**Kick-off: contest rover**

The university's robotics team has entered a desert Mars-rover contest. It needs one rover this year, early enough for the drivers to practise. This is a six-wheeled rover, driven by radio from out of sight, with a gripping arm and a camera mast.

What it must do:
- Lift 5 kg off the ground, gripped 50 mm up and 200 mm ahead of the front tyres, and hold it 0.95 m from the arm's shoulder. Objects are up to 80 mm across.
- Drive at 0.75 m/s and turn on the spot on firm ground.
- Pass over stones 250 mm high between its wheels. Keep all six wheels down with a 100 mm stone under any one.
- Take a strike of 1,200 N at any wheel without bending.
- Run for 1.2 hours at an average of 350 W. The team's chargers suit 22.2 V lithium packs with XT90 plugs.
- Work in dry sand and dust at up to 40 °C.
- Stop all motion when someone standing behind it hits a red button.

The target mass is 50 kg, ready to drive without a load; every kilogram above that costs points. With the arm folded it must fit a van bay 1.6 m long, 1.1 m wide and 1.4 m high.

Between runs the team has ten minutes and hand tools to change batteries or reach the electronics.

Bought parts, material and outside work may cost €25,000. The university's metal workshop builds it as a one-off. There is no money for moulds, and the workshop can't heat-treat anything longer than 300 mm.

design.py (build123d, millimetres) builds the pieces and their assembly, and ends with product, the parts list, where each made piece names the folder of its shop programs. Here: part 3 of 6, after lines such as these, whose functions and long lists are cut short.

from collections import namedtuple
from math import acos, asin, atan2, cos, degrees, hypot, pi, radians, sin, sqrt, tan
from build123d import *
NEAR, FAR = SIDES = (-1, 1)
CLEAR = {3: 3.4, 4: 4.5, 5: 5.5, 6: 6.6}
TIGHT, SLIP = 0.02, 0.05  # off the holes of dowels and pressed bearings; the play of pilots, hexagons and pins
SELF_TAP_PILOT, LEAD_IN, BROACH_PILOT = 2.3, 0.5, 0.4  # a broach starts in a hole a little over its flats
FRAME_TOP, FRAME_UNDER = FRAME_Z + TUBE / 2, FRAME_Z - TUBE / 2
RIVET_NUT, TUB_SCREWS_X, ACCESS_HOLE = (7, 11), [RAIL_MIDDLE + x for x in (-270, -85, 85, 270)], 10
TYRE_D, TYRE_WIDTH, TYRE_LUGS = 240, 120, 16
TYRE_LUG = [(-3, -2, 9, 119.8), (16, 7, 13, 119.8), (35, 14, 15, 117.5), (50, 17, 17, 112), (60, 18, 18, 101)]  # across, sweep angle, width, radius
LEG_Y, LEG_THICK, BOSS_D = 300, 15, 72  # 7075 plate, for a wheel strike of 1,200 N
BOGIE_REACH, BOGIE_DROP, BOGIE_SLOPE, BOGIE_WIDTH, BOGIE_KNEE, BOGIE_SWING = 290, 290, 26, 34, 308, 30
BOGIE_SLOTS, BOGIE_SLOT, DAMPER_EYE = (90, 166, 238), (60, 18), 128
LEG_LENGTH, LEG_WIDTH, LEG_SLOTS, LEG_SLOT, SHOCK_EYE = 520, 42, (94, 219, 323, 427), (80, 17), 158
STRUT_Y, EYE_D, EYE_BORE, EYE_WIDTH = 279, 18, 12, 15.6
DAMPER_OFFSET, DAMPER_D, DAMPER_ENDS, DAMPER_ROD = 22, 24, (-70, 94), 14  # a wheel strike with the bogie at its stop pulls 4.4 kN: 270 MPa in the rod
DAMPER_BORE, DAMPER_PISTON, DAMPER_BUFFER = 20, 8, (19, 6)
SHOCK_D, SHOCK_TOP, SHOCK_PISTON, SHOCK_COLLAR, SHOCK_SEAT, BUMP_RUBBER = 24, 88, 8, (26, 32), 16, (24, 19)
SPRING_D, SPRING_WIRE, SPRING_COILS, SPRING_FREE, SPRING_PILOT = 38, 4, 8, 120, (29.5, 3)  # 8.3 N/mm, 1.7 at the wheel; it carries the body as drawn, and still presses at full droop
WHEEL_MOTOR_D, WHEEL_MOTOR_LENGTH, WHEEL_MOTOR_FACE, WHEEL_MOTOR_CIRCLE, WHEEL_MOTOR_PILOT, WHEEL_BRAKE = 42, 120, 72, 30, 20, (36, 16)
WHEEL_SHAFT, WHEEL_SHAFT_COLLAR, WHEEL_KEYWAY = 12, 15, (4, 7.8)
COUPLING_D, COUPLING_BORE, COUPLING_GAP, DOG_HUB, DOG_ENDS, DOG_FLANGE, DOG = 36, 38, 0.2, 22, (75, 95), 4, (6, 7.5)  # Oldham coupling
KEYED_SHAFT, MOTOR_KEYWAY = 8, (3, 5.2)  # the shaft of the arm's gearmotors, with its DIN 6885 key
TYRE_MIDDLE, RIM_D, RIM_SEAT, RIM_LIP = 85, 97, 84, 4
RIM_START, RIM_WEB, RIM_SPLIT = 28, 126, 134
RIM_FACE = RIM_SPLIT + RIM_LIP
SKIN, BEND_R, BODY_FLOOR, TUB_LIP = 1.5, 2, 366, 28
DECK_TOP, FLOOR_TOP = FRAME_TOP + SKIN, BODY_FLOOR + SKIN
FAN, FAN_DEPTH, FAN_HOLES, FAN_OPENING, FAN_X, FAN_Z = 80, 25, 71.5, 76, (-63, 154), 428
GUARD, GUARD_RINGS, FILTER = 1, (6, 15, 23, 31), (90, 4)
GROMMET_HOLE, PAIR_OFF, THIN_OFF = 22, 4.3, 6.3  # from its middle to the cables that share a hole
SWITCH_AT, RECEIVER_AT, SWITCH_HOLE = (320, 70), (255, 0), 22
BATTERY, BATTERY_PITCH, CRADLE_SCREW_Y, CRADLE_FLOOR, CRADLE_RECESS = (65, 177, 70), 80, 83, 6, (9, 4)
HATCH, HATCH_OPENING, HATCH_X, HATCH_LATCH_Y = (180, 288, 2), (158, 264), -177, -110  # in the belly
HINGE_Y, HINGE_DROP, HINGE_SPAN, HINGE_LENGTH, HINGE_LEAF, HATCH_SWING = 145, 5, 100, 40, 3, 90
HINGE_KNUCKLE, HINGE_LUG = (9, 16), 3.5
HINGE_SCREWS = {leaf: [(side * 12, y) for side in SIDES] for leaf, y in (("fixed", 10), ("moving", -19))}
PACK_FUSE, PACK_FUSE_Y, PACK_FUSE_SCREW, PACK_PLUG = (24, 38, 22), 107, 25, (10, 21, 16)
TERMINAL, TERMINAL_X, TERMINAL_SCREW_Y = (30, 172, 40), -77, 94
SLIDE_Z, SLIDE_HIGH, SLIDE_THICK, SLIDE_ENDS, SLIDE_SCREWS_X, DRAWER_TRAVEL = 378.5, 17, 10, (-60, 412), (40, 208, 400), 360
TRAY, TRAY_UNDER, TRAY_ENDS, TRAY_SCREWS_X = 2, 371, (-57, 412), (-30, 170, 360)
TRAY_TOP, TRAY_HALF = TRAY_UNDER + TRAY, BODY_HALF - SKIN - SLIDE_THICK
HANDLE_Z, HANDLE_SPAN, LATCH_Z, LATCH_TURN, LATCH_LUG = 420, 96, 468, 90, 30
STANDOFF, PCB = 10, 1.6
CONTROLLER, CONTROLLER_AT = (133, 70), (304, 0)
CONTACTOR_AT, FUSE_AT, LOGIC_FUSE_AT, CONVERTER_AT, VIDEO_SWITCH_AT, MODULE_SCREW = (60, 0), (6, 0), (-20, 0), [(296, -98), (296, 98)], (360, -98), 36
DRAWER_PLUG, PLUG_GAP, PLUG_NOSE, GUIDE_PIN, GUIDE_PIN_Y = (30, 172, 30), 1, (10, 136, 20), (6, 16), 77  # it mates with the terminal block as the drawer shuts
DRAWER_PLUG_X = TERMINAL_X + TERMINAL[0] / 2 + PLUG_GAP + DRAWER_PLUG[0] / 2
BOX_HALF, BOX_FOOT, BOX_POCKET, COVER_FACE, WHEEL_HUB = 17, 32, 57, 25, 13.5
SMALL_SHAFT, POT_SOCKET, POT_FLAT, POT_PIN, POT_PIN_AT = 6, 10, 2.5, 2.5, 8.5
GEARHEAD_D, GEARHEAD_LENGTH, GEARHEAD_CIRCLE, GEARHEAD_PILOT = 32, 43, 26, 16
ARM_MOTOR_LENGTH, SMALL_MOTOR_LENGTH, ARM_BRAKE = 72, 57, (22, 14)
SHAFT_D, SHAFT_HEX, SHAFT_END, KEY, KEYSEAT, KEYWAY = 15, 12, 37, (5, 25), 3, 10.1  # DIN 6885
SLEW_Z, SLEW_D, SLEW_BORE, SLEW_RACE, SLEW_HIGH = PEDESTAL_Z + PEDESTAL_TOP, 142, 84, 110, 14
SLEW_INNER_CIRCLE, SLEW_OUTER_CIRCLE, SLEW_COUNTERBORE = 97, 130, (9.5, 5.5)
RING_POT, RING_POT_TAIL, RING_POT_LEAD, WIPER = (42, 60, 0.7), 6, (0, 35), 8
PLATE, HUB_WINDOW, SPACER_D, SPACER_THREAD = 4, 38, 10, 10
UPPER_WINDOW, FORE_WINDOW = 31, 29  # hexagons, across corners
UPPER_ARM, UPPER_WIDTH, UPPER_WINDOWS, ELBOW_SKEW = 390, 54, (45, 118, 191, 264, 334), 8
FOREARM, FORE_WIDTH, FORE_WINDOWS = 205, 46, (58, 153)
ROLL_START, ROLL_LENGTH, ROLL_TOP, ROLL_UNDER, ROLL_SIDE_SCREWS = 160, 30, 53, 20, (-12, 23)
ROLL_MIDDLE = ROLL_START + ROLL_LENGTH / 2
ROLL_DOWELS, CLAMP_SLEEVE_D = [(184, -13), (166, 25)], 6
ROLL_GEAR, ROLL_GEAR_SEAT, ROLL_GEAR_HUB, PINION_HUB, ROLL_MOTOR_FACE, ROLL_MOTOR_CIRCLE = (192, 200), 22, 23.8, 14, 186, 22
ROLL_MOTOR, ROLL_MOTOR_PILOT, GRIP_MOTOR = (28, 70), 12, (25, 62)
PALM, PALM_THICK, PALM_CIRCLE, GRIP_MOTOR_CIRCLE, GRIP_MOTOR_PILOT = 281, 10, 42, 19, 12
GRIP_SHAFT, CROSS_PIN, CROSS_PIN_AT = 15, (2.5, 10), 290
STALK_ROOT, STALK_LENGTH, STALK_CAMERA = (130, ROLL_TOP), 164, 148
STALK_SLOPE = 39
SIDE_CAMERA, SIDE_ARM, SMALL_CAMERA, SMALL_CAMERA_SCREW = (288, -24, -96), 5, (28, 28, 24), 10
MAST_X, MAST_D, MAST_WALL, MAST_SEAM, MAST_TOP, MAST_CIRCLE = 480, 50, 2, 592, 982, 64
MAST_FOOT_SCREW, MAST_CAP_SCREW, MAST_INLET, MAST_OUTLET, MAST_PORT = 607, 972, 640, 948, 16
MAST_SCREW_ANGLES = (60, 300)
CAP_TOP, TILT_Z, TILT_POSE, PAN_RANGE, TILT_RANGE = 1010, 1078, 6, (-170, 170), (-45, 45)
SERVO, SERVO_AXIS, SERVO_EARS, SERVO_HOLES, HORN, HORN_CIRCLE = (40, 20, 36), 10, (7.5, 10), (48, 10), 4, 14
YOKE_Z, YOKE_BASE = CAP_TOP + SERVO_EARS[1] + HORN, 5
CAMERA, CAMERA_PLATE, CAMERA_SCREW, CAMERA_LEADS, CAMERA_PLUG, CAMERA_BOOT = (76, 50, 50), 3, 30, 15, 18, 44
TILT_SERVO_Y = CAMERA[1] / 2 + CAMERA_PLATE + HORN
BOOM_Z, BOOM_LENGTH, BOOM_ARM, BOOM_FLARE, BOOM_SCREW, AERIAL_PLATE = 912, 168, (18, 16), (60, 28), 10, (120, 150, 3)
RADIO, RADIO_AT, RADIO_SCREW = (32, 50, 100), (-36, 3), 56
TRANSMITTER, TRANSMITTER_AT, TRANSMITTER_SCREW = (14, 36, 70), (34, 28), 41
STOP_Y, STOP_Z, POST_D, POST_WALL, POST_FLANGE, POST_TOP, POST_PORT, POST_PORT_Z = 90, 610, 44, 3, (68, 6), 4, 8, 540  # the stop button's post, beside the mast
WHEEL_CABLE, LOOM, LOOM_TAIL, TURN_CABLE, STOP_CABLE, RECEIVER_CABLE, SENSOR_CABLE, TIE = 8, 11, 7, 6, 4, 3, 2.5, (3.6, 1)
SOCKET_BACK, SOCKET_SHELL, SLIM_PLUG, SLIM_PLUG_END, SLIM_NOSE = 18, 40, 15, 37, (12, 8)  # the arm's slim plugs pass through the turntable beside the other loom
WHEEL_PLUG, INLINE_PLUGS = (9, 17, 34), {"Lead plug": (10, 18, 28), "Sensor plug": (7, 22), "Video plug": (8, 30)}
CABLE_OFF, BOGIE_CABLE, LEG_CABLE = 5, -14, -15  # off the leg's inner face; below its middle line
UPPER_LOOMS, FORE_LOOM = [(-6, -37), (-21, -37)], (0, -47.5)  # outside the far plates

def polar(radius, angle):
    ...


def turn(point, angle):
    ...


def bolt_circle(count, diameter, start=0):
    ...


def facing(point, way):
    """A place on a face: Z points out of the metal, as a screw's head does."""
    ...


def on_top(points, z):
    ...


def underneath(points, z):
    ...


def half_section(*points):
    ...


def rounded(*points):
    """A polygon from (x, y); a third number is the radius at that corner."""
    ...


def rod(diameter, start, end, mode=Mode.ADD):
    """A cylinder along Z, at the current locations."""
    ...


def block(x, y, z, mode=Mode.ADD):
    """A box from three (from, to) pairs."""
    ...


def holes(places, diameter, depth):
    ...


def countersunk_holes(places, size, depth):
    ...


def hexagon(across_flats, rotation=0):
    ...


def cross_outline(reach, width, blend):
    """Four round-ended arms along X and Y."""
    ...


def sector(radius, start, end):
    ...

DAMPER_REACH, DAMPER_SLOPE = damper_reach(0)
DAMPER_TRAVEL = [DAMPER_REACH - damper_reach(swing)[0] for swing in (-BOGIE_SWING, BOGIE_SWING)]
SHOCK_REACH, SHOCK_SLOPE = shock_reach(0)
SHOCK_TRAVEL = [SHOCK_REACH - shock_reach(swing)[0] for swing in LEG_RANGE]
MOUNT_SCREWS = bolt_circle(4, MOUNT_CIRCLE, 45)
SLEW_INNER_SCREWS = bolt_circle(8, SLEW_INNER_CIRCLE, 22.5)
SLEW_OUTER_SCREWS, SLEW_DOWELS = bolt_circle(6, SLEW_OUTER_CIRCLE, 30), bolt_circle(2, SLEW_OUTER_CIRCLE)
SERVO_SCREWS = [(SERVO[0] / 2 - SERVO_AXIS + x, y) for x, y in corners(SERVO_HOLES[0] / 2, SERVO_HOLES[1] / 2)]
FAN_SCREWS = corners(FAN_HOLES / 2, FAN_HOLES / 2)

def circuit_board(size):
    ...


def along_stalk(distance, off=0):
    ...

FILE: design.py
def make_camera_stalk():
    """X runs along the hand and Y upward; its saddle shares the roll housing's upper screws."""
    with BuildPart() as stalk:
        with BuildSketch():
            add(rounded(along_stalk(0), along_stalk(STALK_LENGTH), along_stalk(STALK_LENGTH, 4), along_stalk(0, 4)))
            add(rounded(STALK_ROOT, (ROLL_START + ROLL_LENGTH - 4, ROLL_TOP), (ROLL_START + ROLL_LENGTH - 4, 100), (ROLL_START + ROLL_LENGTH - 8, 97),
                        (ROLL_START + ROLL_LENGTH - 8, ROLL_TOP + 4), (STALK_ROOT[0] + 2, ROLL_TOP + 4)))
        extrude(amount=14, both=True)
        outer = COVER_FACE + PLATE + 3
        with BuildSketch(Plane.YZ.offset(ROLL_MIDDLE - 7)):
            add(rounded((16, COVER_FACE + PLATE), (37, COVER_FACE + PLATE), (ROLL_TOP, 14), (ROLL_TOP, 0), (ROLL_TOP + 4, 0), (ROLL_TOP + 4, 14), (38.5, outer), (16, outer)))
            mirror(about=Plane.XZ)
        extrude(amount=14)
        holes([facing((ROLL_MIDDLE, ROLL_SIDE_SCREWS[1], side * outer), (0, 0, side)) for side in SIDES], CLAMP_SLEEVE_D + 0.2, 3)
        holes([facing((*along_stalk(STALK_CAMERA, 4), side * SMALL_CAMERA_SCREW), (*polar(1, STALK_SLOPE + 90), 0)) for side in SIDES], CLEAR[3], 4)
        holes([facing((*along_stalk(STALK_CAMERA, 4), 0), (*polar(1, STALK_SLOPE + 90), 0))], 8, 4)
    return stalk.part


def make_side_camera_arm():
    """Leans out from the hand, so that the fingers roll past its camera."""
    x, y, z = SIDE_CAMERA
    root = -(COVER_FACE + PLATE + 3)
    with BuildPart() as arm:
        with BuildSketch(Plane.XZ):
            add(rounded((148, root), (188, root), (x - 26, z + 16 + SIDE_ARM), (x + 3, z + 16 + SIDE_ARM), (x + 3, z - 16), (x, z - 16), (x, z + 16),
                        (x - 27, z + 16), (187, root - SIDE_ARM), (148, root - SIDE_ARM)))
        extrude(amount=60, both=True)
        with BuildSketch():
            add(rounded((148, -24, 6), (x - 30, y - 17, 30), (x + 10, y - 17), (x + 10, y + 17), (x - 10, y + 17, 30), (186, 31, 12), (148, 31, 14)))
        extrude(amount=2 * z, mode=Mode.INTERSECT)
        with BuildSketch(Plane.XY.offset(root)):
            with Locations((ROLL_MIDDLE, ROLL_SIDE_SCREWS[0])):
                Circle(7)
        extrude(amount=3)
        holes(underneath([(ROLL_MIDDLE, v) for v in ROLL_SIDE_SCREWS], root - SIDE_ARM), CLAMP_SLEEVE_D + 0.2, SIDE_ARM + 3)
        holes([facing((x + 3, y, z), (1, 0, 0))], 14.5, 3)
        holes([facing((x + 3, y + side * SMALL_CAMERA_SCREW, z + side * SMALL_CAMERA_SCREW), (1, 0, 0)) for side in SIDES], CLEAR[3], 3)
    return arm.part


# ---------------------------------------------------------------- mast, about its own axis and at true height


def round_mast(z, angles, radius=MAST_D / 2):
    return [facing((*polar(radius, angle), z), (*polar(1, angle), 0)) for angle in angles]


def make_mast_foot():
    spigot = MAST_D - 2 * MAST_WALL - 0.3
    with BuildPart() as foot:
        revolve(half_section((36, FRAME_TOP), (78, FRAME_TOP, LEAD_IN), (78, FRAME_TOP + 6, 1), (MAST_D + 1, FRAME_TOP + 6), (MAST_D + 1, MAST_SEAM, 1),
                             (spigot, MAST_SEAM), (spigot, MAST_SEAM + 30, 1), (36, MAST_SEAM + 30)), Axis.Z)
        holes(on_top(bolt_circle(4, MAST_CIRCLE, 45), FRAME_TOP + 6), CLEAR[5], 6)
        holes(round_mast(MAST_FOOT_SCREW, MAST_SCREW_ANGLES), 4, 10)
    return foot.part


def make_stop_post():
    """Screwed to the frame at the rear, where the arm doesn't work; the button stands free on its top, and a blow of 500 N gives it 12 MPa."""
    (flange, thick), bore, hole = POST_FLANGE, POST_D - 2 * POST_WALL, SWITCH_HOLE + 0.3
    with BuildPart() as post:
        revolve(half_section((bore, FRAME_TOP), (flange, FRAME_TOP, LEAD_IN), (flange, FRAME_TOP + thick, 1), (POST_D, FRAME_TOP + thick), (POST_D, STOP_Z, 1),
                             (hole, STOP_Z), (hole, STOP_Z - POST_TOP), (bore, STOP_Z - POST_TOP)), Axis.Z)
        holes(on_top(MOUNT_SCREWS, FRAME_TOP + thick), CLEAR[5], thick)
        holes(round_mast(POST_PORT_Z, [180], POST_D / 2), POST_PORT, 2 * POST_WALL)
    return post.part

def make_mast_tube():
    with BuildPart() as tube:
        rod(MAST_D, MAST_SEAM, MAST_TOP)
        rod(MAST_D - 2 * MAST_WALL, MAST_SEAM, MAST_TOP, Mode.SUBTRACT)
        holes(round_mast(MAST_FOOT_SCREW, MAST_SCREW_ANGLES), CLEAR[4], 6)
        holes(round_mast(MAST_CAP_SCREW, MAST_SCREW_ANGLES), CLEAR[3], 6)
        holes(round_mast(BOOM_Z, (90, 270)), CLEAR[4], 6)
        holes(round_mast(MAST_INLET, [180]) + round_mast(MAST_OUTLET, [180]), MAST_PORT, 8)
    return tube.part


def make_mast_cap():
    """Plugs the tube and holds the pan servo, whose length lies across the rover."""
    length, width, _ = SERVO
    with BuildPart() as cap:
        revolve(half_section((0, MAST_TOP - 20), (MAST_D - 2 * MAST_WALL - 0.4, MAST_TOP - 20, 1), (MAST_D - 2 * MAST_WALL - 0.4, MAST_TOP), (78, MAST_TOP, 1),
                             (78, MAST_TOP + 8, 1), (0, MAST_TOP + 8)), Axis.Z)
        with BuildSketch(Plane.XY.offset(MAST_TOP)):
            with Locations((0, length / 2 - SERVO_AXIS)):
                RectangleRounded(40, length + 18, 5)
        extrude(amount=CAP_TOP - MAST_TOP)
        block((-width / 2 - 0.3, width / 2 + 0.3), (-SERVO_AXIS - 0.3, length - SERVO_AXIS + 0.3), (MAST_TOP + 1.5, CAP_TOP), Mode.SUBTRACT)
        rod(18, MAST_TOP - 20, MAST_TOP + 2, Mode.SUBTRACT)
        holes(on_top([turn(p, 90) for p in SERVO_SCREWS], CAP_TOP), SELF_TAP_PILOT, 10)
        holes(round_mast(MAST_CAP_SCREW, MAST_SCREW_ANGLES), SELF_TAP_PILOT, 12)
    return cap.part


def make_camera_yoke():
    """Sits on the pan servo's horn; its cheek carries the tilt servo."""
    length, width, _ = SERVO
    cheek = -TILT_SERVO_Y - SERVO_EARS[0]
    with BuildPart() as yoke:
        with BuildSketch(Plane.XY.offset(YOKE_Z)):
            add(rounded((-12, 26, 8), (-12, -27, 2), (-21, -31), (-21, cheek), (21, cheek), (21, -31), (12, -27, 2), (12, 26, 8)))
        extrude(amount=YOKE_BASE)
        with BuildSketch(Plane.XZ.offset(-cheek)):
            add(rounded((-21, YOKE_Z), (21, YOKE_Z), (21, TILT_Z + 21, 18), (-21, TILT_Z + 21, 18)))
            with Locations((0, TILT_Z + SERVO_AXIS - length / 2)):
                Rectangle(width + 0.6, length + 0.6, mode=Mode.SUBTRACT)
        extrude(amount=-7)
        holes([facing((y, cheek, TILT_Z - x), (0, -1, 0)) for x, y in SERVO_SCREWS], SELF_TAP_PILOT, 7)
        holes(on_top(bolt_circle(2, HORN_CIRCLE, 90), YOKE_Z + YOKE_BASE), CLEAR[3], YOKE_BASE)
    return yoke.part


def make_camera_plate():
    with BuildPart() as plate:
        with BuildSketch():
            RectangleRounded(2 * CAMERA_SCREW + 12, 24, 5)
        extrude(amount=CAMERA_PLATE)
        holes(on_top(bolt_circle(2, 2 * CAMERA_SCREW), CAMERA_PLATE), CLEAR[3], CAMERA_PLATE)
        countersunk_holes(on_top(bolt_circle(2, HORN_CIRCLE), CAMERA_PLATE), 3, CAMERA_PLATE)
    return plate.part


def make_antenna_boom():
    """A collar round the mast, a square arm that flares into it, and a pad for the radios' plate."""
    (width, high), (flare, root) = BOOM_ARM, BOOM_FLARE
    with BuildPart() as boom:
        with BuildSketch():
            Circle(MAST_D / 2 + 3)
            Rectangle(BOOM_LENGTH, width, align=(Align.MIN, Align.CENTER))
            add(rounded((BOOM_LENGTH - 30, -width / 2), (BOOM_LENGTH - 14, -16), (BOOM_LENGTH, -16), (BOOM_LENGTH, 16), (BOOM_LENGTH - 14, 16), (BOOM_LENGTH - 30, width / 2)))
            Rectangle(12, MAST_D + 8)
        extrude(amount=high / 2, both=True)
        with BuildSketch(Plane.XZ):
            add(rounded((0, -root / 2), (MAST_D / 2 + 3, -root / 2), (flare, -high / 2), (flare, high / 2), (MAST_D / 2 + 3, root / 2), (0, root / 2)))
        extrude(amount=width / 2, both=True)
        rod(MAST_D + 0.4, -root / 2, root / 2, Mode.SUBTRACT)
        holes(round_mast(0, (90, 270), MAST_D / 2 + 4), CLEAR[4], 6)
        holes([facing((BOOM_LENGTH, side * BOOM_SCREW / 2, 0), (1, 0, 0)) for side in SIDES], SELF_TAP_PILOT, 12)
    return boom.part


def make_radio_plate():
    """X lies across the rover and Y upward."""
    width, height, thick = AERIAL_PLATE
    ears = [(x, y + side * reach) for (x, y), reach in ((RADIO_AT, RADIO_SCREW), (TRANSMITTER_AT, TRANSMITTER_SCREW)) for side in SIDES]
    with BuildPart() as plate:
        with BuildSketch() as outline:
            Rectangle(width, height)
            chamfer(outline.vertices(), 20)
        extrude(amount=thick)
        holes(on_top(bolt_circle(2, BOOM_SCREW), thick), CLEAR[3], thick)
        holes(on_top(ears, thick), 3, thick)
    return plate.part


# ---------------------------------------------------------------- bought: standard parts

CAP_HEAD = {3: (5.5, 2.5), 4: (7, 3), 5: (8.5, 4), 6: (10, 5)}  # head, key
BUTTON_HEAD = {3: (5.7, 1.65, 2), 4: (7.6, 2.2, 2.5), 5: (9.5, 2.75, 3), 6: (10.5, 3.3, 4), 8: (14, 4.4, 5)}  # head, height, key
BEARINGS = {"6004": (20, 27, 42, 12), "6002": (15, 20.4, 32, 9), "7001": (12, 17.1, 28, 8), "6804": (20, 23.8, 32, 7), "6810": (50, 55, 65, 7)}  # bore, inner ring, outside, width


def socket(across_flats, top, depth):
    extrude(Pos(0, 0, top) * hexagon(across_flats), amount=-depth, mode=Mode.SUBTRACT)


def cap_screw(size, length):
    head, key = CAP_HEAD[size]
    with BuildPart() as screw:
        revolve(half_section((0, -length), (size, -length, 0.12 * size), (size, 0), (head, 0), (head, size, 0.08 * size), (0, size)), Axis.Z)
        socket(key, size, 0.55 * size)
    return screw.part


def button_screw(size, length):
    head, high, key = BUTTON_HEAD[size]
    with BuildPart() as screw:
        revolve(half_section((0, -length), (size, -length, 0.12 * size), (size, 0), (head, 0), (head, 0.15 * high), (0.9 * head, 0.4 * high), (0.5 * head, high), (0, high)), Axis.Z)
        socket(key, high, 0.6 * high)
    return screw.part


def countersunk_screw(size, length):
    with BuildPart() as screw:
        revolve(half_section((0, -length), (size, -length, 0.1 * size), (size, -0.62 * size), (2.24 * size, 0), (0, 0)), Axis.Z)
        socket(BUTTON_HEAD[size][2], 0, 0.43 * size)
    return screw.part


def tapping_screw(length):
    with BuildPart() as screw:
        revolve(half_section((0, -length), (0.6, -length), (2.9, 2.3 - length), (2.9, 0), (5.5, 0), (5.5, 1.4), (3.6, 2.4), (0, 2.4)), Axis.Z)
        extrude(Pos(0, 0, 2.4) * cross_outline(1, 0.7, 0.2), amount=-1.3, mode=Mode.SUBTRACT)
    return screw.part


def set_screw(size, length):
    with BuildPart() as screw:
        revolve(half_section((0, -length), (size, -length, 0.12 * size), (size, 0), (0, 0)), Axis.Z)
        socket(size / 2, 0, 1.5)
    return screw.part


def make_rivet_nut():
    return sleeve(5, RIVET_NUT[0], -RIVET_NUT[1], 0)


def nut(size, across_flats, high, collar=0):
    with BuildPart() as hex_nut:
        extrude(hexagon(across_flats), amount=high)
        if collar:
            rod(0.9 * across_flats, high, high + collar)
        rod(size, 0, high + collar, Mode.SUBTRACT)
    return hex_nut.part


def sleeve(bore, outside, start, end):
    with BuildPart() as ring:
        rod(outside, start, end)
        rod(bore, start, end, Mode.SUBTRACT)
    return ring.part


def flanged_sleeve(bore, outside, length, flange_d, flange):
    """The flange stands on z = 0 and the sleeve hangs below it."""
    with BuildPart() as bush:
        revolve(half_section((bore, -length), (outside, -length), (outside, 0), (flange_d, 0), (flange_d, flange), (bore, flange)), Axis.Z)
    return bush.part


def dowel(diameter, length):
    with BuildPart() as pin:
        revolve(half_section((0, 0), (diameter, 0, diameter / 10), (diameter, length, diameter / 10), (0, length)), Axis.Z)
    return pin.part


def inner_ring(number):
    bore, ring, _, width = BEARINGS[number]
    return sleeve(bore, ring, 0, width)


def outer_ring(number):
    _, ring, outside, width = BEARINGS[number]
    with BuildPart() as race:
        revolve(half_section((ring + 0.4, 0), (outside, 0, 0.3), (outside, width, 0.3), (ring + 0.4, width)), Axis.Z)
    return race.part


def floating_ring(outer):
    bore, ring, outside, width = BEARINGS["6810"]
    gap, middle = 0.1 * outer, width / 2
    bead = [(ring + gap, 0), (ring + gap, middle - 2), (ring + 4 + gap, middle), (ring + gap, middle + 2), (ring + gap, width)]
    with BuildPart() as race:
        revolve(half_section(*bead, *([(outside, width, 0.3), (outside, 0, 0.3)] if outer else [(bore, width), (bore, 0)])), Axis.Z)
    return race.part


def angular_ring(outer):
    bore, ring, outside, width = BEARINGS["7001"]
    gap = 0.2 * outer
    step = [(ring + 2 + 2 * gap, 0), (ring + 2 + 2 * gap, width / 2 + gap / 4), (ring - 1 + 2 * gap, width / 2 + gap / 4), (ring - 1 + 2 * gap, width)]
    with BuildPart() as race:
        revolve(half_section(*step, *([(outside, width, 0.3), (outside, 0, 0.3)] if outer else [(bore, width), (bore, 0)])), Axis.Z)
    return race.part


def circlip(bore, outside, thick):
    with BuildPart() as clip:
        add(sleeve(bore, outside, 0, thick))
        block((0, outside), (-2.5, 2.5), (0, thick), Mode.SUBTRACT)
    return clip.part


def make_key():
    with BuildPart() as key:
        with BuildSketch(Plane.YZ.offset(SHAFT_D / 2 - KEYSEAT)):
            SlotOverall(KEY[1], KEY[0], rotation=90)
        extrude(amount=KEY[0])
    return key.part


def grommet(hole, wall, *ways):
    """Its face lies on z = 0 and its barb behind the wall; ways lists (x, y, diameter) of the holes for the cables."""
    lip, high = hole + 3, 1.5
    with BuildPart() as rubber:
        revolve(half_section((0, high), (lip, high, LEAD_IN), (lip, 0), (hole, 0), (hole, -wall), (hole + 2, -wall), (hole, -wall - high), (0, -wall - high)), Axis.Z)
        for x, y, diameter in ways:
            holes([Pos(x, y, high)], diameter, wall + 2 * high)
    return rubber.part


WHEEL_PAIR = [(0, side * PAIR_OFF, WHEEL_CABLE) for side in SIDES]
CORD_GRIPS = {"Side": [(0, 0, WHEEL_CABLE)], "Left": WHEEL_PAIR, "Right": [*WHEEL_PAIR, (-THIN_OFF, 0, TURN_CABLE), (THIN_OFF, 0, SENSOR_CABLE)],
              "Deck": [(0, -PAIR_OFF, RECEIVER_CABLE), (0, PAIR_OFF, STOP_CABLE)]}


def cord_grip(name):
    """Split, so that it closes round cables that have their plugs on; the hole in the wall squeezes it onto them."""
    return grommet(GROMMET_HOLE, SKIN, *CORD_GRIPS[name])


def make_mast_grommet():
    return grommet(MAST_PORT, 3.8, (0, 0, MAST_PORT - 3.5))


def make_post_grommet():
    return grommet(POST_PORT, 3.8, (0, 0, STOP_CABLE))


def cable_tie(across, through, cables, diameter, plugs=()):
    """Round a plate's bar, from and to in Y and in Z, and the cables and flat plugs that lie at (Y, Z) beside it."""
    width, thick = TIE
    with BuildSketch(Plane.YZ) as held:
        add(rounded(*((y, z) for y, side in zip(across, SIDES) for z in through[::side])))
        with Locations(*cables):
            Circle(diameter / 2 + 0.1)
        for place in plugs:
            with Locations(place):
                RectangleRounded(*INLINE_PLUGS["Lead plug"][1::-1], 1.9)
        make_hull()
    with BuildPart() as tie:
        extrude(offset(held.sketch, thick) - held.sketch, amount=width / 2, both=True)
    return tie.part


def make_bogie_tie():
    return cable_tie((-BOGIE_WIDTH / 2, -BOGIE_SLOT[1] / 2), (0, LEG_THICK), [(BOGIE_CABLE, -CABLE_OFF)], WHEEL_CABLE)


def make_leg_tie():
    return cable_tie((-LEG_WIDTH / 2, -LEG_SLOT[1] / 2), (0, LEG_THICK), [(LEG_CABLE, -CABLE_OFF)], WHEEL_CABLE)


def make_upper_arm_tie():
    return cable_tie((-UPPER_WIDTH / 2, -UPPER_WINDOW / 2 * sin(radians(60))), (-COVER_FACE - PLATE, -COVER_FACE), UPPER_LOOMS[:1], LOOM, UPPER_LOOMS[1:])


def make_forearm_tie():
    return cable_tie((-FORE_WIDTH / 2, -FORE_WINDOW / 2 * sin(radians(60))), (-SHAFT_END - PLATE, -SHAFT_END), [FORE_LOOM], LOOM)


# ---------------------------------------------------------------- bought: running gear


def make_tyre():
    """A foam-filled balloon tyre with staggered chevron lugs; the rim's lips squeeze each 3 mm bead by 0.5 against the bead-lock ring inside."""
    bead, side = (RIM_FACE - RIM_START - RIM_LIP) / 2 + 0.5, TYRE_WIDTH / 2
    half = [(RIM_SEAT / 2 - 1, bead), (RIM_D / 2 + 1, bead), (66, side - 1), (TYRE_D / 2 - 9, side - 3, 38)]
    rib = lambda z, sweep, width, top: Rot(0, 0, sweep) * Wire.make_polygon([(86, -width / 2 - 1, z), (top, -width / 2, z), (top, width / 2, z), (86, width / 2 + 1, z)])
    with BuildPart() as tyre:
        revolve(Plane.XZ * rounded(*half, *((r, -z, *blend) for r, z, *blend in half[::-1])), Axis.Z)
        with PolarLocations(0, TYRE_LUGS):
            add([Solid.make_loft([rib(way * z, sweep + stagger, width, top) for z, sweep, width, top in TYRE_LUG], ruled=True) for way, stagger in ((1, 0), (-1, 180 / TYRE_LUGS))])
    return tyre.part


def motor_case(diameter, length, pilot, shaft, screws):
    """A gearmotor's housing behind its face at z = 0, with the M3 holes in that face."""
    with BuildPart() as case:
        revolve(half_section((0, -length), (diameter, -length, 1), (diameter, 0, LEAD_IN), (pilot, 0), (pilot, 2), (shaft + 0.06, 2), (shaft + 0.06, -8),
                             (shaft + 4, -8), (shaft + 4, -12), (0, -12)), Axis.Z)
        holes(on_top(screws, 0), 3, 8)
    return case.part


def motor_shaft(diameter, length):
    with BuildPart() as shaft:
        revolve(half_section((0, -12), (diameter + 3, -12), (diameter + 3, -8), (diameter, -8), (diameter, length, LEAD_IN), (0, length)), Axis.Z)
    return shaft.part


def make_wheel_motor():
    """Brake and encoder make its tail."""
    (brake, long), step, end = WHEEL_BRAKE, 14 - WHEEL_MOTOR_LENGTH, -WHEEL_MOTOR_LENGTH
    with BuildPart() as motor:
        add(motor_case(WHEEL_MOTOR_D, -step, WHEEL_MOTOR_PILOT, WHEEL_SHAFT_COLLAR, bolt_circle(4, WHEEL_MOTOR_CIRCLE)))
        revolve(half_section((0, end - long), (brake, end - long, 3), (brake, end), (40, end, LEAD_IN), (40, step), (0, step)), Axis.Z)
    return motor.part


def make_wheel_motor_shaft():
    (start, end), (key, key_top) = (z - WHEEL_MOTOR_FACE for z in DOG_ENDS), WHEEL_KEYWAY
    with BuildPart() as shaft:
        add(motor_shaft(WHEEL_SHAFT_COLLAR, start))
        add(dowel(WHEEL_SHAFT - TIGHT, end))
        block((key_top - 0.3 - key, key_top - 0.3), (-key / 2, key / 2), (start, end))
    return shaft.part


def keyed_shaft(length, key):
    with BuildPart() as shaft:
        add(motor_shaft(KEYED_SHAFT, length))
        block((2, MOTOR_KEYWAY[1] - 0.2), (-MOTOR_KEYWAY[0] / 2, MOTOR_KEYWAY[0] / 2), (length - 2 - key, length - 2))
    return shaft.part


def make_gearhead():
    return motor_case(GEARHEAD_D, GEARHEAD_LENGTH, GEARHEAD_PILOT, KEYED_SHAFT, bolt_circle(4, GEARHEAD_CIRCLE))


def motor_can(length):
    """Brake and encoder make its tail."""
    (brake, long), end = ARM_BRAKE, -GEARHEAD_LENGTH - length
    with BuildPart() as can:
        revolve(half_section((0, end - long), (brake, end - long, 1), (brake, end), (GEARHEAD_D, end, 2), (GEARHEAD_D, -GEARHEAD_LENGTH, LEAD_IN), (0, -GEARHEAD_LENGTH)), Axis.Z)
    return can.part


def make_roll_motor():
    """Its brake makes its tail."""
    (brake, long), end = ARM_BRAKE, -ROLL_MOTOR[1]
    with BuildPart() as motor:
        add(motor_case(*ROLL_MOTOR, ROLL_MOTOR_PILOT, KEYED_SHAFT, bolt_circle(2, ROLL_MOTOR_CIRCLE, 90)))
        rod(brake, end - long, end)
    return motor.part


def make_grip_motor_shaft():
    size, length = CROSS_PIN
    with BuildPart() as shaft:
        add(motor_shaft(SMALL_SHAFT, GRIP_SHAFT))
        with Locations((0, 0, CROSS_PIN_AT - PALM)):
            along_x(0, (size, -length / 2, length / 2))
    return shaft.part


def strut_eye(x, y=0):
    with Locations((x, y, 0)):
        rod(EYE_D, -EYE_WIDTH / 2, EYE_WIDTH / 2)
        rod(EYE_BORE, -EYE_WIDTH, EYE_WIDTH, Mode.SUBTRACT)


def along_x(y, *steps, mode=Mode.ADD):
    """Cylinders (diameter, from, to) on a line along X."""
    for diameter, start, end in steps:
        add(Solid.make_cylinder(diameter / 2, end - start, Plane((start, y, 0), z_dir=(1, 0, 0))), mode=mode)


DAMPER_PISTON_AT = sum(DAMPER_ENDS) / 2 - (sum(DAMPER_TRAVEL) + DAMPER_PISTON) / 2


def make_damper_tube():
    """The origin is the swivel of its clamp."""
    under, cushion = -DAMPER_OFFSET - DAMPER_D / 2 - 2, DAMPER_BUFFER[1]
    with BuildPart() as tube:
        along_x(-DAMPER_OFFSET, (DAMPER_D, *DAMPER_ENDS))
        with BuildSketch():
            add(rounded((-8, 0), (-8, under, 3), (8, under, 3), (8, 0)))
        extrude(amount=EYE_WIDTH / 2 - 0.8, both=True)
        along_x(-DAMPER_OFFSET, (DAMPER_D + 3, -9, 9))
        strut_eye(0)
        along_x(-DAMPER_OFFSET, (DAMPER_ROD + 0.06, *DAMPER_ENDS),
                (DAMPER_BORE, DAMPER_PISTON_AT + DAMPER_TRAVEL[0] - cushion, DAMPER_PISTON_AT + DAMPER_PISTON + DAMPER_TRAVEL[1] + cushion), mode=Mode.SUBTRACT)
    return tube.part


def make_damper_rod():
    with BuildPart() as piston_rod:
        along_x(-DAMPER_OFFSET, (DAMPER_ROD, -DAMPER_REACH, DAMPER_ENDS[1] - DAMPER_TRAVEL[0] - 2), (DAMPER_BORE - 0.06, DAMPER_PISTON_AT, DAMPER_PISTON_AT + DAMPER_PISTON),
                (EYE_WIDTH - 0.6, -DAMPER_REACH, 18 - DAMPER_REACH))
        strut_eye(-DAMPER_REACH, -DAMPER_OFFSET)
    return piston_rod.part


def make_damper_buffer():
    """A polyurethane ring on each side of the piston: the bogie's bump stops."""
    return sleeve(DAMPER_ROD, DAMPER_BUFFER[0], 0, DAMPER_BUFFER[1])


SHOCK_PISTON_AT = 14 + SHOCK_TRAVEL[1]


def make_shock_body():
    """The origin is the lower eye; X points to the upper one."""
    with BuildPart() as body:
        along_x(0, (SHOCK_D, 11, SHOCK_TOP), (12, 0, 11))
        strut_eye(0)
        along_x(0, (19, SHOCK_PISTON_AT - SHOCK_TRAVEL[1], SHOCK_PISTON_AT + SHOCK_PISTON - SHOCK_TRAVEL[0]), (8.06, SHOCK_PISTON_AT, SHOCK_TOP), mode=Mode.SUBTRACT)
    return body.part


def make_shock_rod():
    seat = SHOCK_REACH - SHOCK_SEAT
    with BuildPart() as piston_rod:
        along_x(0, (SPRING_D, seat, seat + 4), (13, seat, SHOCK_REACH), (SPRING_PILOT[0], seat - SPRING_PILOT[1], seat))
        along_x(0, (18.94, SHOCK_PISTON_AT, SHOCK_PISTON_AT + SHOCK_PISTON), (8, SHOCK_PISTON_AT, SHOCK_REACH))
        strut_eye(SHOCK_REACH)
    return piston_rod.part


def make_bump_rubber():
    """Under the rod's spring seat; the body runs into it for the last quarter of the stroke."""
    (diameter, length), top = BUMP_RUBBER, SHOCK_REACH - SHOCK_SEAT - SPRING_PILOT[1]
    with BuildPart() as rubber:
        along_x(0, (diameter, top - length, top))
        along_x(0, (8, top - length, top), mode=Mode.SUBTRACT)
    return rubber.part


COLLAR_HIGH = SHOCK_COLLAR[1] - SHOCK_COLLAR[0]
COLLAR_SCREW = facing((0, SHOCK_D / 2 + 6, COLLAR_HIGH / 2), (0, 1, 0))


def make_spring_collar():
    with BuildPart() as collar:
        add(flanged_sleeve(SHOCK_D, SPRING_PILOT[0], SPRING_PILOT[1], SPRING_D, COLLAR_HIGH).moved(Pos(0, 0, COLLAR_HIGH) * Rot(180, 0, 0)))
        holes([COLLAR_SCREW * Pos(0, 0, 2)], 3, 10)
    return collar.part


# ---------------------------------------------------------------- bought: body and electrics


def make_fan_frame():
    """An 80 mm fan with its face on z = 0."""
    with BuildPart() as fan:
        with BuildSketch():
            RectangleRounded(FAN, FAN, 4)
            Circle(FAN_OPENING / 2, mode=Mode.SUBTRACT)
        extrude(amount=-FAN_DEPTH)
        rod(30, -FAN_DEPTH, -3)
        with PolarLocations(0, 7):
            add(Solid.extrude(Pos(0, 0, -13) * Rot(28, 0, 0) * rounded((12, -5), (36, -17), (38.5, 0), (36, 17), (12, 5)), (0, 0, 1.2)))
        holes(on_top(FAN_SCREWS, 0), CLEAR[4], FAN_DEPTH)
    return fan.part


def make_fan_guard():
    with BuildPart() as guard:
        with BuildSketch():
            RectangleRounded(FAN, FAN, 4)
            Circle(FAN_OPENING / 2, mode=Mode.SUBTRACT)
            for radius in GUARD_RINGS[::-1]:
                Circle(radius + 0.6)
                Circle(radius - 0.6, mode=Mode.SUBTRACT)
            with PolarLocations((FAN / 2 + GUARD_RINGS[0]) / 2, 4, start_angle=45):
                Rectangle(FAN / 2 - GUARD_RINGS[0], 1.5)
        extrude(amount=-GUARD)
        holes(on_top(FAN_SCREWS, 0), CLEAR[4], GUARD)
    return guard.part


def make_battery():
    with BuildPart() as battery:
        Box(*BATTERY, align=(Align.CENTER, Align.CENTER, Align.MIN))
        fillet(battery.edges().filter_by(Axis.Y).group_by(Axis.Z)[-1], 4)
    return battery.part


def make_battery_strap():
    half, top = BATTERY[0] / 2, CRADLE_FLOOR + BATTERY[2]
    with BuildPart() as strap:
        with BuildSketch(Plane.XZ):
            add(rounded((-half - 1.5, 0.5), (half + 1.5, 0.5), (half + 1.5, top + 1.5, 5.5), (-half - 1.5, top + 1.5, 5.5)))
            add(rounded((-half, 2), (half, 2), (half, top, 4), (-half, top, 4)), mode=Mode.SUBTRACT)
        extrude(amount=10, both=True)
    return strap.part


def eared_box(size, reach=MODULE_SCREW, studs=0):
    """A module with two screw ears along Y, and terminal studs on top, under insulating caps."""
    with BuildPart() as module:
        with BuildSketch():
            RectangleRounded(*size[:2], 3)
        extrude(amount=size[2])
        with BuildSketch():
            SlotCenterToCenter(2 * reach, 12, rotation=90)
        extrude(amount=4)
        holes(on_top([(0, side * reach) for side in SIDES], 4), CLEAR[4], 4)
        if studs:
            with Locations((0, -studs), (0, studs)):
                rod(12, size[2], size[2] + 6)
    return module.part


def plug_nose(play, mode):
    """The shroud of the drawer's plug and its two guide pins, about the middle of its face."""
    (deep, wide, high), (pin, long) = PLUG_NOSE, GUIDE_PIN
    block((-deep - play, 0), (-wide / 2 - play, wide / 2 + play), (-high / 2 - play, high / 2 + play), mode)
    with Locations(*(facing((0, side * GUIDE_PIN_Y, 0), (-1, 0, 0)) for side in SIDES)):
        add(Solid.revolve(half_section((0, 0), (pin + 2 * play, 0), (pin + 2 * play, long + play, 2), (0, long + play)), 360, Axis.Z), mode=mode)


def make_terminal_block():
    """Its rear face is the socket of the drawer's plug."""
    with BuildPart() as terminals:
        add(eared_box(TERMINAL, TERMINAL_SCREW_Y))
        with Locations((DRAWER_PLUG_X - DRAWER_PLUG[0] / 2 - TERMINAL_X, 0, TRAY_TOP + DRAWER_PLUG[2] / 2 - FLOOR_TOP)):
            plug_nose(0.2, Mode.SUBTRACT)
    return terminals.part


def make_drawer_plug():
    """Its insert floats, and the guide pins find the socket. The stop loop's short contacts part first, so the power contacts open and close without load."""
    with BuildPart() as connector:
        add(eared_box(DRAWER_PLUG, TERMINAL_SCREW_Y))
        with Locations((-DRAWER_PLUG[0] / 2, 0, DRAWER_PLUG[2] / 2)):
            plug_nose(0, Mode.ADD)
    return connector.part


def make_controller():
    with BuildPart() as board:
        add(circuit_board(CONTROLLER))
        block((-12, 12), (-12, 12), (PCB, 3.2))
        for side in SIDES:
            block((-52, 52), sorted((side * 26, side * 31)), (PCB, 10))
        block((45, CONTROLLER[0] / 2), (-8, 8), (PCB, 15))
    return board.part


def panel_switch(head):
    """A 22 mm panel fitting with its flange on z = 0."""
    with BuildPart() as switch:
        revolve(half_section((0, -36), (20, -36), (20, -14), (SWITCH_HOLE, -14), (SWITCH_HOLE, 0), (30, 0), (30, 10, 1), *head), Axis.Z)
    return switch.part


def make_stop_button():
    return panel_switch([(20, 10), (20, 20), (40, 20), (40, 30, 4), (0, 32)])


def make_main_switch():
    with BuildPart() as switch:
        add(panel_switch([(0, 10)]))
        block((-18, 18), (-4, 4), (10, 26))
    return switch.part


def make_mast_socket():
    """A keyed circular connector for a 22 mm hole, with its flange on z = 0."""
    with BuildPart() as connector:
        revolve(half_section((0, -SOCKET_BACK), (18, -SOCKET_BACK), (18, -14), (SWITCH_HOLE, -14), (SWITCH_HOLE, 0), (28, 0), (28, 3), (20, 3), (20, 12), (0, 12)), Axis.Z)
    return connector.part


def make_mast_plug():
    """Its coupling ring locks it on the socket."""
    with BuildPart() as connector:
        revolve(half_section((0, 12), (20, 12), (20, 4), (27, 4, 1), (27, 17, 1), (20, 17), (20, SOCKET_SHELL - 12), (15, SOCKET_SHELL), (0, SOCKET_SHELL)), Axis.Z)
    return connector.part


def make_slim_socket():
    """A keyed push-pull connector for a 15 mm hole, with its flange on z = 0."""
    nose, deep = SLIM_NOSE
    with BuildPart() as connector:
        revolve(half_section((0, -SOCKET_BACK), (nose, -SOCKET_BACK), (nose, -12), (SLIM_PLUG, -12), (SLIM_PLUG, 0), (SLIM_PLUG + 3, 0), (SLIM_PLUG + 3, 2, LEAD_IN),
                             (nose, 2), (nose, -deep), (0, -deep)), Axis.Z)
    return connector.part


def make_slim_plug():
    nose, deep = SLIM_NOSE
    with BuildPart() as connector:
        revolve(half_section((0, -deep), (nose, -deep, LEAD_IN), (nose, 2), (SLIM_PLUG, 2, LEAD_IN), (SLIM_PLUG, SLIM_PLUG_END - 12), (LOOM_TAIL + 2, SLIM_PLUG_END), (0, SLIM_PLUG_END)), Axis.Z)
    return connector.part


def round_plug(diameter, length):
    """Both halves, mated along Z."""
    half = [(0, length / 2), (diameter - 2, length / 2), (diameter, length / 4), (diameter, 0.3), (diameter - 1, 0.3)]
    with BuildPart() as connector:
        revolve(half_section(*half, *((d, -z) for d, z in half[::-1])), Axis.Z)
    return connector.part


def flat_plug(thick, width, length):
    """Both halves, mated along Z."""
    with BuildPart() as connector:
        with BuildSketch():
            RectangleRounded(thick, width, 2)
        extrude(amount=length / 2, both=True)
        with BuildSketch():
            Rectangle(thick, width)
            RectangleRounded(thick - 1, width - 1, 1.5, mode=Mode.SUBTRACT)
        extrude(amount=0.3, both=True, mode=Mode.SUBTRACT)
    return connector.part


def make_pack_plug():
    """It stands in the socket on top of the fuse's holder."""
    with BuildPart() as connector:
        with BuildSketch(Plane.XY.offset(PACK_FUSE[2])):
            with Locations((-PACK_FUSE[0] / 4, 0)):
                RectangleRounded(*PACK_PLUG[:2], 2)
        extrude(amount=PACK_PLUG[2])
    return connector.part


def hinge_leaf(leaf, half, root, top):
    """X is the hinge's axis; the leaf reaches from root to 6 mm past its screws."""
    screws = HINGE_SCREWS[leaf]
    tip = screws[0][1] + (6 if screws[0][1] > 0 else -6)
    block((-half, half), sorted((root, tip)), (top - HINGE_LEAF, top))
    holes(on_top(screws, top), CLEAR[4], HINGE_LEAF)


def make_fixed_leaf():
    """Two knuckles with the pin, and under each a lug that stops the hatch when it hangs."""
    half, (knuckle, middle) = HINGE_LENGTH / 2, HINGE_KNUCKLE
    with BuildPart() as leaf:
        hinge_leaf("fixed", half, knuckle / 2, HINGE_DROP)
        along_x(0, (5, -half, half))
        for side in SIDES:
            ends = sorted((side * middle / 2, side * half))
            along_x(0, (knuckle, *ends))
            block(ends, (0, HINGE_DROP), (-knuckle, HINGE_DROP))
            block(sorted((side * (half - HINGE_LUG), side * half)), (-HINGE_LEAF, 0), (-knuckle, -HINGE_DROP))
    return leaf.part


def make_moving_leaf():
    half = HINGE_KNUCKLE[1] / 2 - SLIP
    with BuildPart() as leaf:
        hinge_leaf("moving", HINGE_LENGTH / 2 - HINGE_LUG - 0.5, -HINGE_DROP, HINGE_DROP - HATCH[2])
        block((-half, half), (-HINGE_DROP, 0), (0, HINGE_LEAF))
        along_x(0, (HINGE_KNUCKLE[0] - 2 * SLIP, -half, half))
        along_x(0, (5, -half, half), mode=Mode.SUBTRACT)
    return leaf.part


def make_slide_rail():
    """The fixed member of a ball slide: Z points to the tub's wall."""
    with BuildPart() as rail:
        block(SLIDE_ENDS, (-SLIDE_HIGH / 2, SLIDE_HIGH / 2), (2, SLIDE_THICK))
        block((TRAY_ENDS[0], SLIDE_ENDS[1]), (-4.4, 4.4), (2, 6), Mode.SUBTRACT)
        block((TRAY_ENDS[0], TRAY_ENDS[0] + 100 + DRAWER_TRAVEL), (-6.4, 6.4), (3.4, 6), Mode.SUBTRACT)
        holes(on_top([(x, 0) for x in SLIDE_SCREWS_X], SLIDE_THICK), 4, 4)
    return rail.part


def make_slide_runner():
    with BuildPart() as runner:
        block(TRAY_ENDS, (-4.35, 4.35), (0, 5.95))
        block((TRAY_ENDS[0], TRAY_ENDS[0] + 100), (-6.35, 6.35), (3.45, 5.95))
        holes(underneath([(x, 0) for x in TRAY_SCREWS_X], 0), 3, 6)
    return runner.part


def make_drawer_handle():
    with BuildPart() as handle:
        with BuildLine(Plane.XZ) as bow:
            FilletPolyline((-HANDLE_SPAN / 2, 0), (-HANDLE_SPAN / 2, 25), (HANDLE_SPAN / 2, 25), (HANDLE_SPAN / 2, 0), radius=10)
        with BuildSketch():
            with Locations((-HANDLE_SPAN / 2, 0)):
                Circle(5)
        sweep(path=bow.line)
        holes(underneath(bolt_circle(2, HANDLE_SPAN), 0), 4, 10)
    return handle.part


def make_latch_housing():
    """The ends of the recess in its flange stop the spindle's lug."""
    with BuildPart() as housing:
        add(flanged_sleeve(12.06, SWITCH_HOLE, 10.5, 28, 3))
        extrude(Pos(0, 0, 1) * sector(8.6, -LATCH_LUG / 2, LATCH_TURN + LATCH_LUG / 2), amount=2, dir=(0, 0, 1), mode=Mode.SUBTRACT)
    return housing.part


def make_latch_spindle():
    with BuildPart() as spindle:
        rod(12, -11, 3)
        rod(18, 3, 6)
        extrude(Pos(0, 0, 1.1) * sector(8.5, -LATCH_LUG / 2, LATCH_LUG / 2), amount=2, dir=(0, 0, 1))
        block((-4, 4), (-4, 4), (-13.8, -11))
        block((-16, 16), (-2.5, 2.5), (6, 18))
        holes(underneath([(0, 0)], -13.8), 4, 10)
    return spindle.part


def make_latch_cam():
    with BuildPart() as cam:
        with BuildSketch(Plane.XY.offset(-14)):
            with Locations((12, 0)):
                SlotCenterToCenter(24, 18)
            Rectangle(8.05, 8.05, mode=Mode.SUBTRACT)
        extrude(amount=3)
    return cam.part


def make_hatch_cam():
    """Cranked, so that its tongue lies on the tub's floor."""
    floor = -HATCH[2] - SKIN
    with BuildPart() as cam:
        extrude(Plane.XZ * rounded((-9, -14), (21, -14, 4), (21, floor - 3, 1), (33, floor - 3), (33, floor), (18, floor, 4), (18, -11, 1), (-9, -11)), amount=9, both=True)
        with BuildSketch():
            with Locations((12, 0)):
                SlotCenterToCenter(23, 17)
            Rectangle(8.05, 8.05, mode=Mode.SUBTRACT)
        extrude(amount=-14, mode=Mode.INTERSECT)
    return cam.part


def make_pot_body():
    """A pin under its terminals clocks it in its bracket."""
    with BuildPart() as pot:
        revolve(half_section((6.06, -5), (10, -5), (10, 0), (22, 0, LEAD_IN), (22, 13, 1), (0, 13), (0, 5), (6.06, 5)), Axis.Z)
        block((-7, 7), (9, 14), (3, 10))
        with Locations((0, POT_PIN_AT)):
            rod(POT_PIN, 0.1 - SKIN, 0)
    return pot.part


def make_pot_shaft():
    """At the middle of the track its flat faces the terminals."""
    size = SMALL_SHAFT - 0.03
    with BuildPart() as shaft:
        revolve(half_section((0, -19), (size, -19, LEAD_IN), (size, 5), (0, 5)), Axis.Z)
        block((POT_FLAT, size), (-size, size), (-19, -10), Mode.SUBTRACT)
    return shaft.part


def make_ring_pot():
    """A self-adhesive membrane track of 350 degrees; its ends lie at the tail that its lead leaves by."""
    bore, outside, thick = RING_POT
    with BuildPart() as track:
        with BuildSketch():
            Circle(outside / 2)
            Rectangle(RING_POT_TAIL, RING_POT_LEAD[1] + 2, align=(Align.CENTER, Align.MIN))
            Circle(bore / 2, mode=Mode.SUBTRACT)
        extrude(amount=thick)
    return track.part


def make_wiper():
    with BuildPart() as plunger:
        revolve(half_section((0, 0), (2.5, 0, 0.6), (2.5, 1.5), (4, 1.5), (4, WIPER), (0, WIPER)), Axis.Z)
    return plunger.part

def make_slip_ring_body():
    with BuildPart() as body:
        rod(22, ROLL_START - 28, ROLL_START - 1)
        rod(7.86, ROLL_START - 22, ROLL_START, Mode.SUBTRACT)
    return body.part


def make_slip_ring_rotor():
    return sleeve(4, 7.8, ROLL_START - 22, ROLL_START + 10)


SMALL_CAMERA_FRONT = [(side * SMALL_CAMERA_SCREW,) * 2 for side in SIDES]
SMALL_CAMERA_BACK = bolt_circle(2, 2 * SMALL_CAMERA_SCREW)


def make_small_camera():
    with BuildPart() as camera:
        with BuildSketch():
            RectangleRounded(*SMALL_CAMERA[:2], 4)
        extrude(amount=-SMALL_CAMERA[2])
        revolve(half_section((0, 0), (14, 0), (14, 13, 1), (10, 13), (0, 11)), Axis.Z)
        holes(on_top(SMALL_CAMERA_FRONT, 0) + underneath(SMALL_CAMERA_BACK, -SMALL_CAMERA[2]), 3, 8)
    return camera.part


def make_camera_shell():
    """X points back from the lens, and Z is the tilt axis."""
    length, width, high = CAMERA
    with BuildPart() as shell:
        with BuildSketch(Plane.YZ):
            RectangleRounded(high, width, 5)
            Rectangle(high - 14, width - 14, mode=Mode.SUBTRACT)
        extrude(amount=length / 2, both=True)
        holes(on_top(bolt_circle(2, 2 * CAMERA_SCREW), width / 2), 3, 6.5)
    return shell.part


def make_camera_core():
    length, width, high = CAMERA
    with BuildPart() as core:
        Box(length, high - 14, width - 14)
        for start, depth, over in ((length / 2, 8, 1), (-length / 2, -14, -1)):
            with BuildSketch(Plane.YZ.offset(start)):
                RectangleRounded(high + over, width + over, 6)
            extrude(amount=depth)
        along_x(0, (38, -length / 2 - 22, -length / 2))
        along_x(CAMERA_LEADS, (9, length / 2, length / 2 + CAMERA_PLUG), (6, length / 2, length / 2 + CAMERA_BOOT))  # the video plug and its boot
        along_x(0, (28, -length / 2 - 22, -length / 2 - 18), mode=Mode.SUBTRACT)
    return core.part


def make_camera_terminal():
    """The screw terminal of its supply, plugged into its back."""
    with BuildPart() as terminal:
        block((CAMERA[0] / 2 + 8, CAMERA[0] / 2 + CAMERA_PLUG), (-CAMERA_LEADS - 5, -CAMERA_LEADS + 5), (-6, 6))
    return terminal.part


def make_servo_case():
    length, width, depth = SERVO
    with BuildPart() as case:
        block((-SERVO_AXIS, length - SERVO_AXIS), (-width / 2, width / 2), (-depth, 0))
        block((-SERVO_AXIS - 7, length - SERVO_AXIS + 7), (-width / 2, width / 2), (-SERVO_EARS[1], -SERVO_EARS[0]))
        holes(on_top(SERVO_SCREWS, 0), CLEAR[3], SERVO_EARS[1])
        holes([Pos()], 6.06, 8)
    return case.part


def make_servo_horn():
    with BuildPart() as horn:
        rod(6, -8, 0.5)
        rod(20, 0.5, HORN)
        holes(on_top(bolt_circle(2, HORN_CIRCLE), HORN), 3, HORN)
    return horn.part


SMA = 6.35


def aerial_socket(size):
    return facing((9, size[2] / 2, max(size[0] / 2, 9)), (0, 1, 0))


def radio(size, reach):
    """A finned box with two screw ears and an SMA socket on top."""
    thick, width, high = size
    with BuildPart() as box:
        block((-width / 2, width / 2), (-high / 2, high / 2), (0, thick))
        with BuildSketch():
            SlotCenterToCenter(2 * reach, 9, rotation=90)
        extrude(amount=3)
        with GridLocations(6, 1, width // 6 - 1, 1):
            block((-1.5, 1.5), (-high / 3, high / 3), (thick - 3, thick), Mode.SUBTRACT)
        holes(on_top([(0, side * reach) for side in SIDES], 3), CLEAR[3], 3)
        with Locations(aerial_socket(size)):
            rod(SMA, 0, 6)
        block((width / 2 - 11, width / 2 - 1), (-high / 2 - 22, -high / 2), (6, 14))
    return box.part


def antenna(length, lean):
    """A whip on a knuckle, leaning toward -X."""
    with BuildPart() as whip:
        revolve(half_section((SMA, 0), (9, 0), (9, 30), (0, 30), (0, 7), (SMA, 7)), Axis.Z)
        with Locations(Pos(0, 0, 28) * Rot(0, -lean, 0)):
            add(Solid.revolve(half_section((0, 0), (11, 0, 1), (11, 50), (8, 60), (5.5, length - 28, 1.5), (0, length - 28)), 360, Axis.Z))
    return whip.part


def make_slewing_ring_inner():
    with BuildPart() as ring:
        revolve(half_section((SLEW_BORE, 0, LEAD_IN), (SLEW_RACE, 0), (SLEW_RACE, 4), (SLEW_RACE + 6, 7), (SLEW_RACE, 10), (SLEW_RACE, SLEW_HIGH - 0.5), (SLEW_BORE, SLEW_HIGH - 0.5, LEAD_IN)), Axis.Z)
        holes(on_top(SLEW_INNER_SCREWS, SLEW_HIGH), CLEAR[5], SLEW_HIGH)
        holes(on_top(SLEW_INNER_SCREWS, SLEW_HIGH), *SLEW_COUNTERBORE)
    return ring.part


def make_slewing_ring_outer():
    race = SLEW_RACE + 0.1
    with BuildPart() as ring:
        revolve(half_section((race, 1), (SLEW_D, 1, 1), (SLEW_D, SLEW_HIGH, LEAD_IN), (race, SLEW_HIGH), (race, 10), (race + 6, 7), (race, 4)), Axis.Z)
        holes(on_top(SLEW_OUTER_SCREWS, SLEW_HIGH), 6, SLEW_HIGH)
        holes(on_top(SLEW_DOWELS, SLEW_HIGH), 5 - TIGHT, SLEW_HIGH)
    return ring.part


# ---------------------------------------------------------------- putting it together

PLACES, BODIES, JOINS = {}, {"frame": []}, []
JOINTS, STOPS, LOOPS, COUPLES, SPRINGS, BENDS, DRIVES, WHEELS = [], [], [], [], [], [], [], []
SIDE_NAME = {NEAR: "left", FAR: "right"}
UP, DOWN, FORE, AFT = (0, 0, 1), (0, 0, -1), (-1, 0, 0), (1, 0, 0)
WORLD, FLIP = Location(), Rot(180, 0, 0)


def spot(place, *point):
    return [round(v, 4) for v in (place * Pos(*point or (0, 0, 0))).position]


def way(place, direction=UP):
    return [round(v, 6) for v in (place * Pos(*direction)).position - place.position]


def upright(x, y, z, angle=0):
    """A frame in the rover's side view: Z points to its left side, X is turned up by angle."""
    return Pos(x, y, z) * Rot(90, 0, 0) * Rot(0, 0, angle)


def outward(side, x, y, z, angle=0):
    """The same with Z pointing away from the rover, on either side."""
    return upright(x, side * y, z, angle) * (WORLD if side == NEAR else FLIP)


def side_plate(side, x, y, thick, z, angle=0):
    """The place of a plate that lies outward from y on that side."""
    return upright(x, max(side * y, side * (y + thick)), z, angle)


def fit(piece, body, place):
    """Sets a copy of a piece on a body, and gives its name."""
    PLACES.setdefault(piece, []).append(place)
    name = f"{piece}-{len(PLACES[piece])}"
    BODIES.setdefault(body, []).append(name)
    return name


def join(kind, first, *others):
    JOINS.extend([first, other, kind] for other in others)


def hinge(name, on, moves, place, axis=UP, **more):
    JOINTS.append({"name": name, "type": "hinge", "on": on, "moves": moves, "at": spot(place), "axis": way(place, axis), **more})


def slide(name, on, moves, place, axis, travel, **more):
    JOINTS.append({"name": name, "type": "slide", "on": on, "moves": moves, "at": spot(place), "axis": way(place, axis), "range": list(travel), **more})


def from_pose(ends, pose):
    return [end - pose for end in ends]


def drive(joint, by, rated, peak, speed, **more):
    DRIVES.append({"joint": joint, "by": list(by), "rated": rated, "peak": peak, "speed": speed, **more})


class Steps(list):
    """The order of assembly, of the rover or of a unit that is built aside."""

    def put(self, names, direction, travel, then=None):
        """then is a second move, for what comes to its axis from one side."""
        moves = {"path": [[travel * v for v in direction], list(then)]} if then else {"from": list(direction), "travel": travel}
        self.append({"put": list(names), **moves})
        return names

    def add(self, piece, body, place, travel, direction=UP):
        """Brings one copy in from a direction of its own frame."""
        return self.put([fit(piece, body, place)], way(place, direction), travel)[0]

    def screws(self, piece, body, places, travel=None, then=None):
        """Brings each copy in along its axis; those that point the same way share a step."""
        names, sets = [fit(piece, body, place) for place in places], {}
        for name, place in zip(names, places):
            sets.setdefault(tuple(round(v, 4) + 0 for v in way(place)), []).append(name)
        for direction, same in sets.items():
            self.put(same, direction, travel or float(piece.rpartition("x")[2]) + 2, then)
        return names

    def pressed(self, piece, body, places, into, travel=15):
        names = self.screws(piece, body, places, travel)
        join("press", into, *names)
        return names

    def bearing(self, number, place, housing, shaft, travel, direction=UP):
        """housing and shaft are (body, copy): the outer ring is pressed into the one, or the inner ring onto the other, where a copy is named."""
        rings = [fit(f"Bearing {number} {ring} ring", seat[0], place) for ring, seat in (("outer", housing), ("inner", shaft))]
        for ring, (_, seat) in zip(rings, (housing, shaft)):
            if seat:
                join("press", ring, seat)
        return self.put(rings, way(place, direction), travel)

    def wind(self, piece, body, places, *onto):
        """Straps and cable ties."""
        for name in (fit(piece, body, place) for place in places):
            self.append({"put": [name], "in_place": "wound"})
            join("tie", name, *onto)

    def unit(self, name, steps, direction, travel, then=None):
        self.append({"group": name, "steps": steps})
        self.put([f"@{name}"], direction, travel, then)


def at(frame, places):
    return [frame * place for place in places]
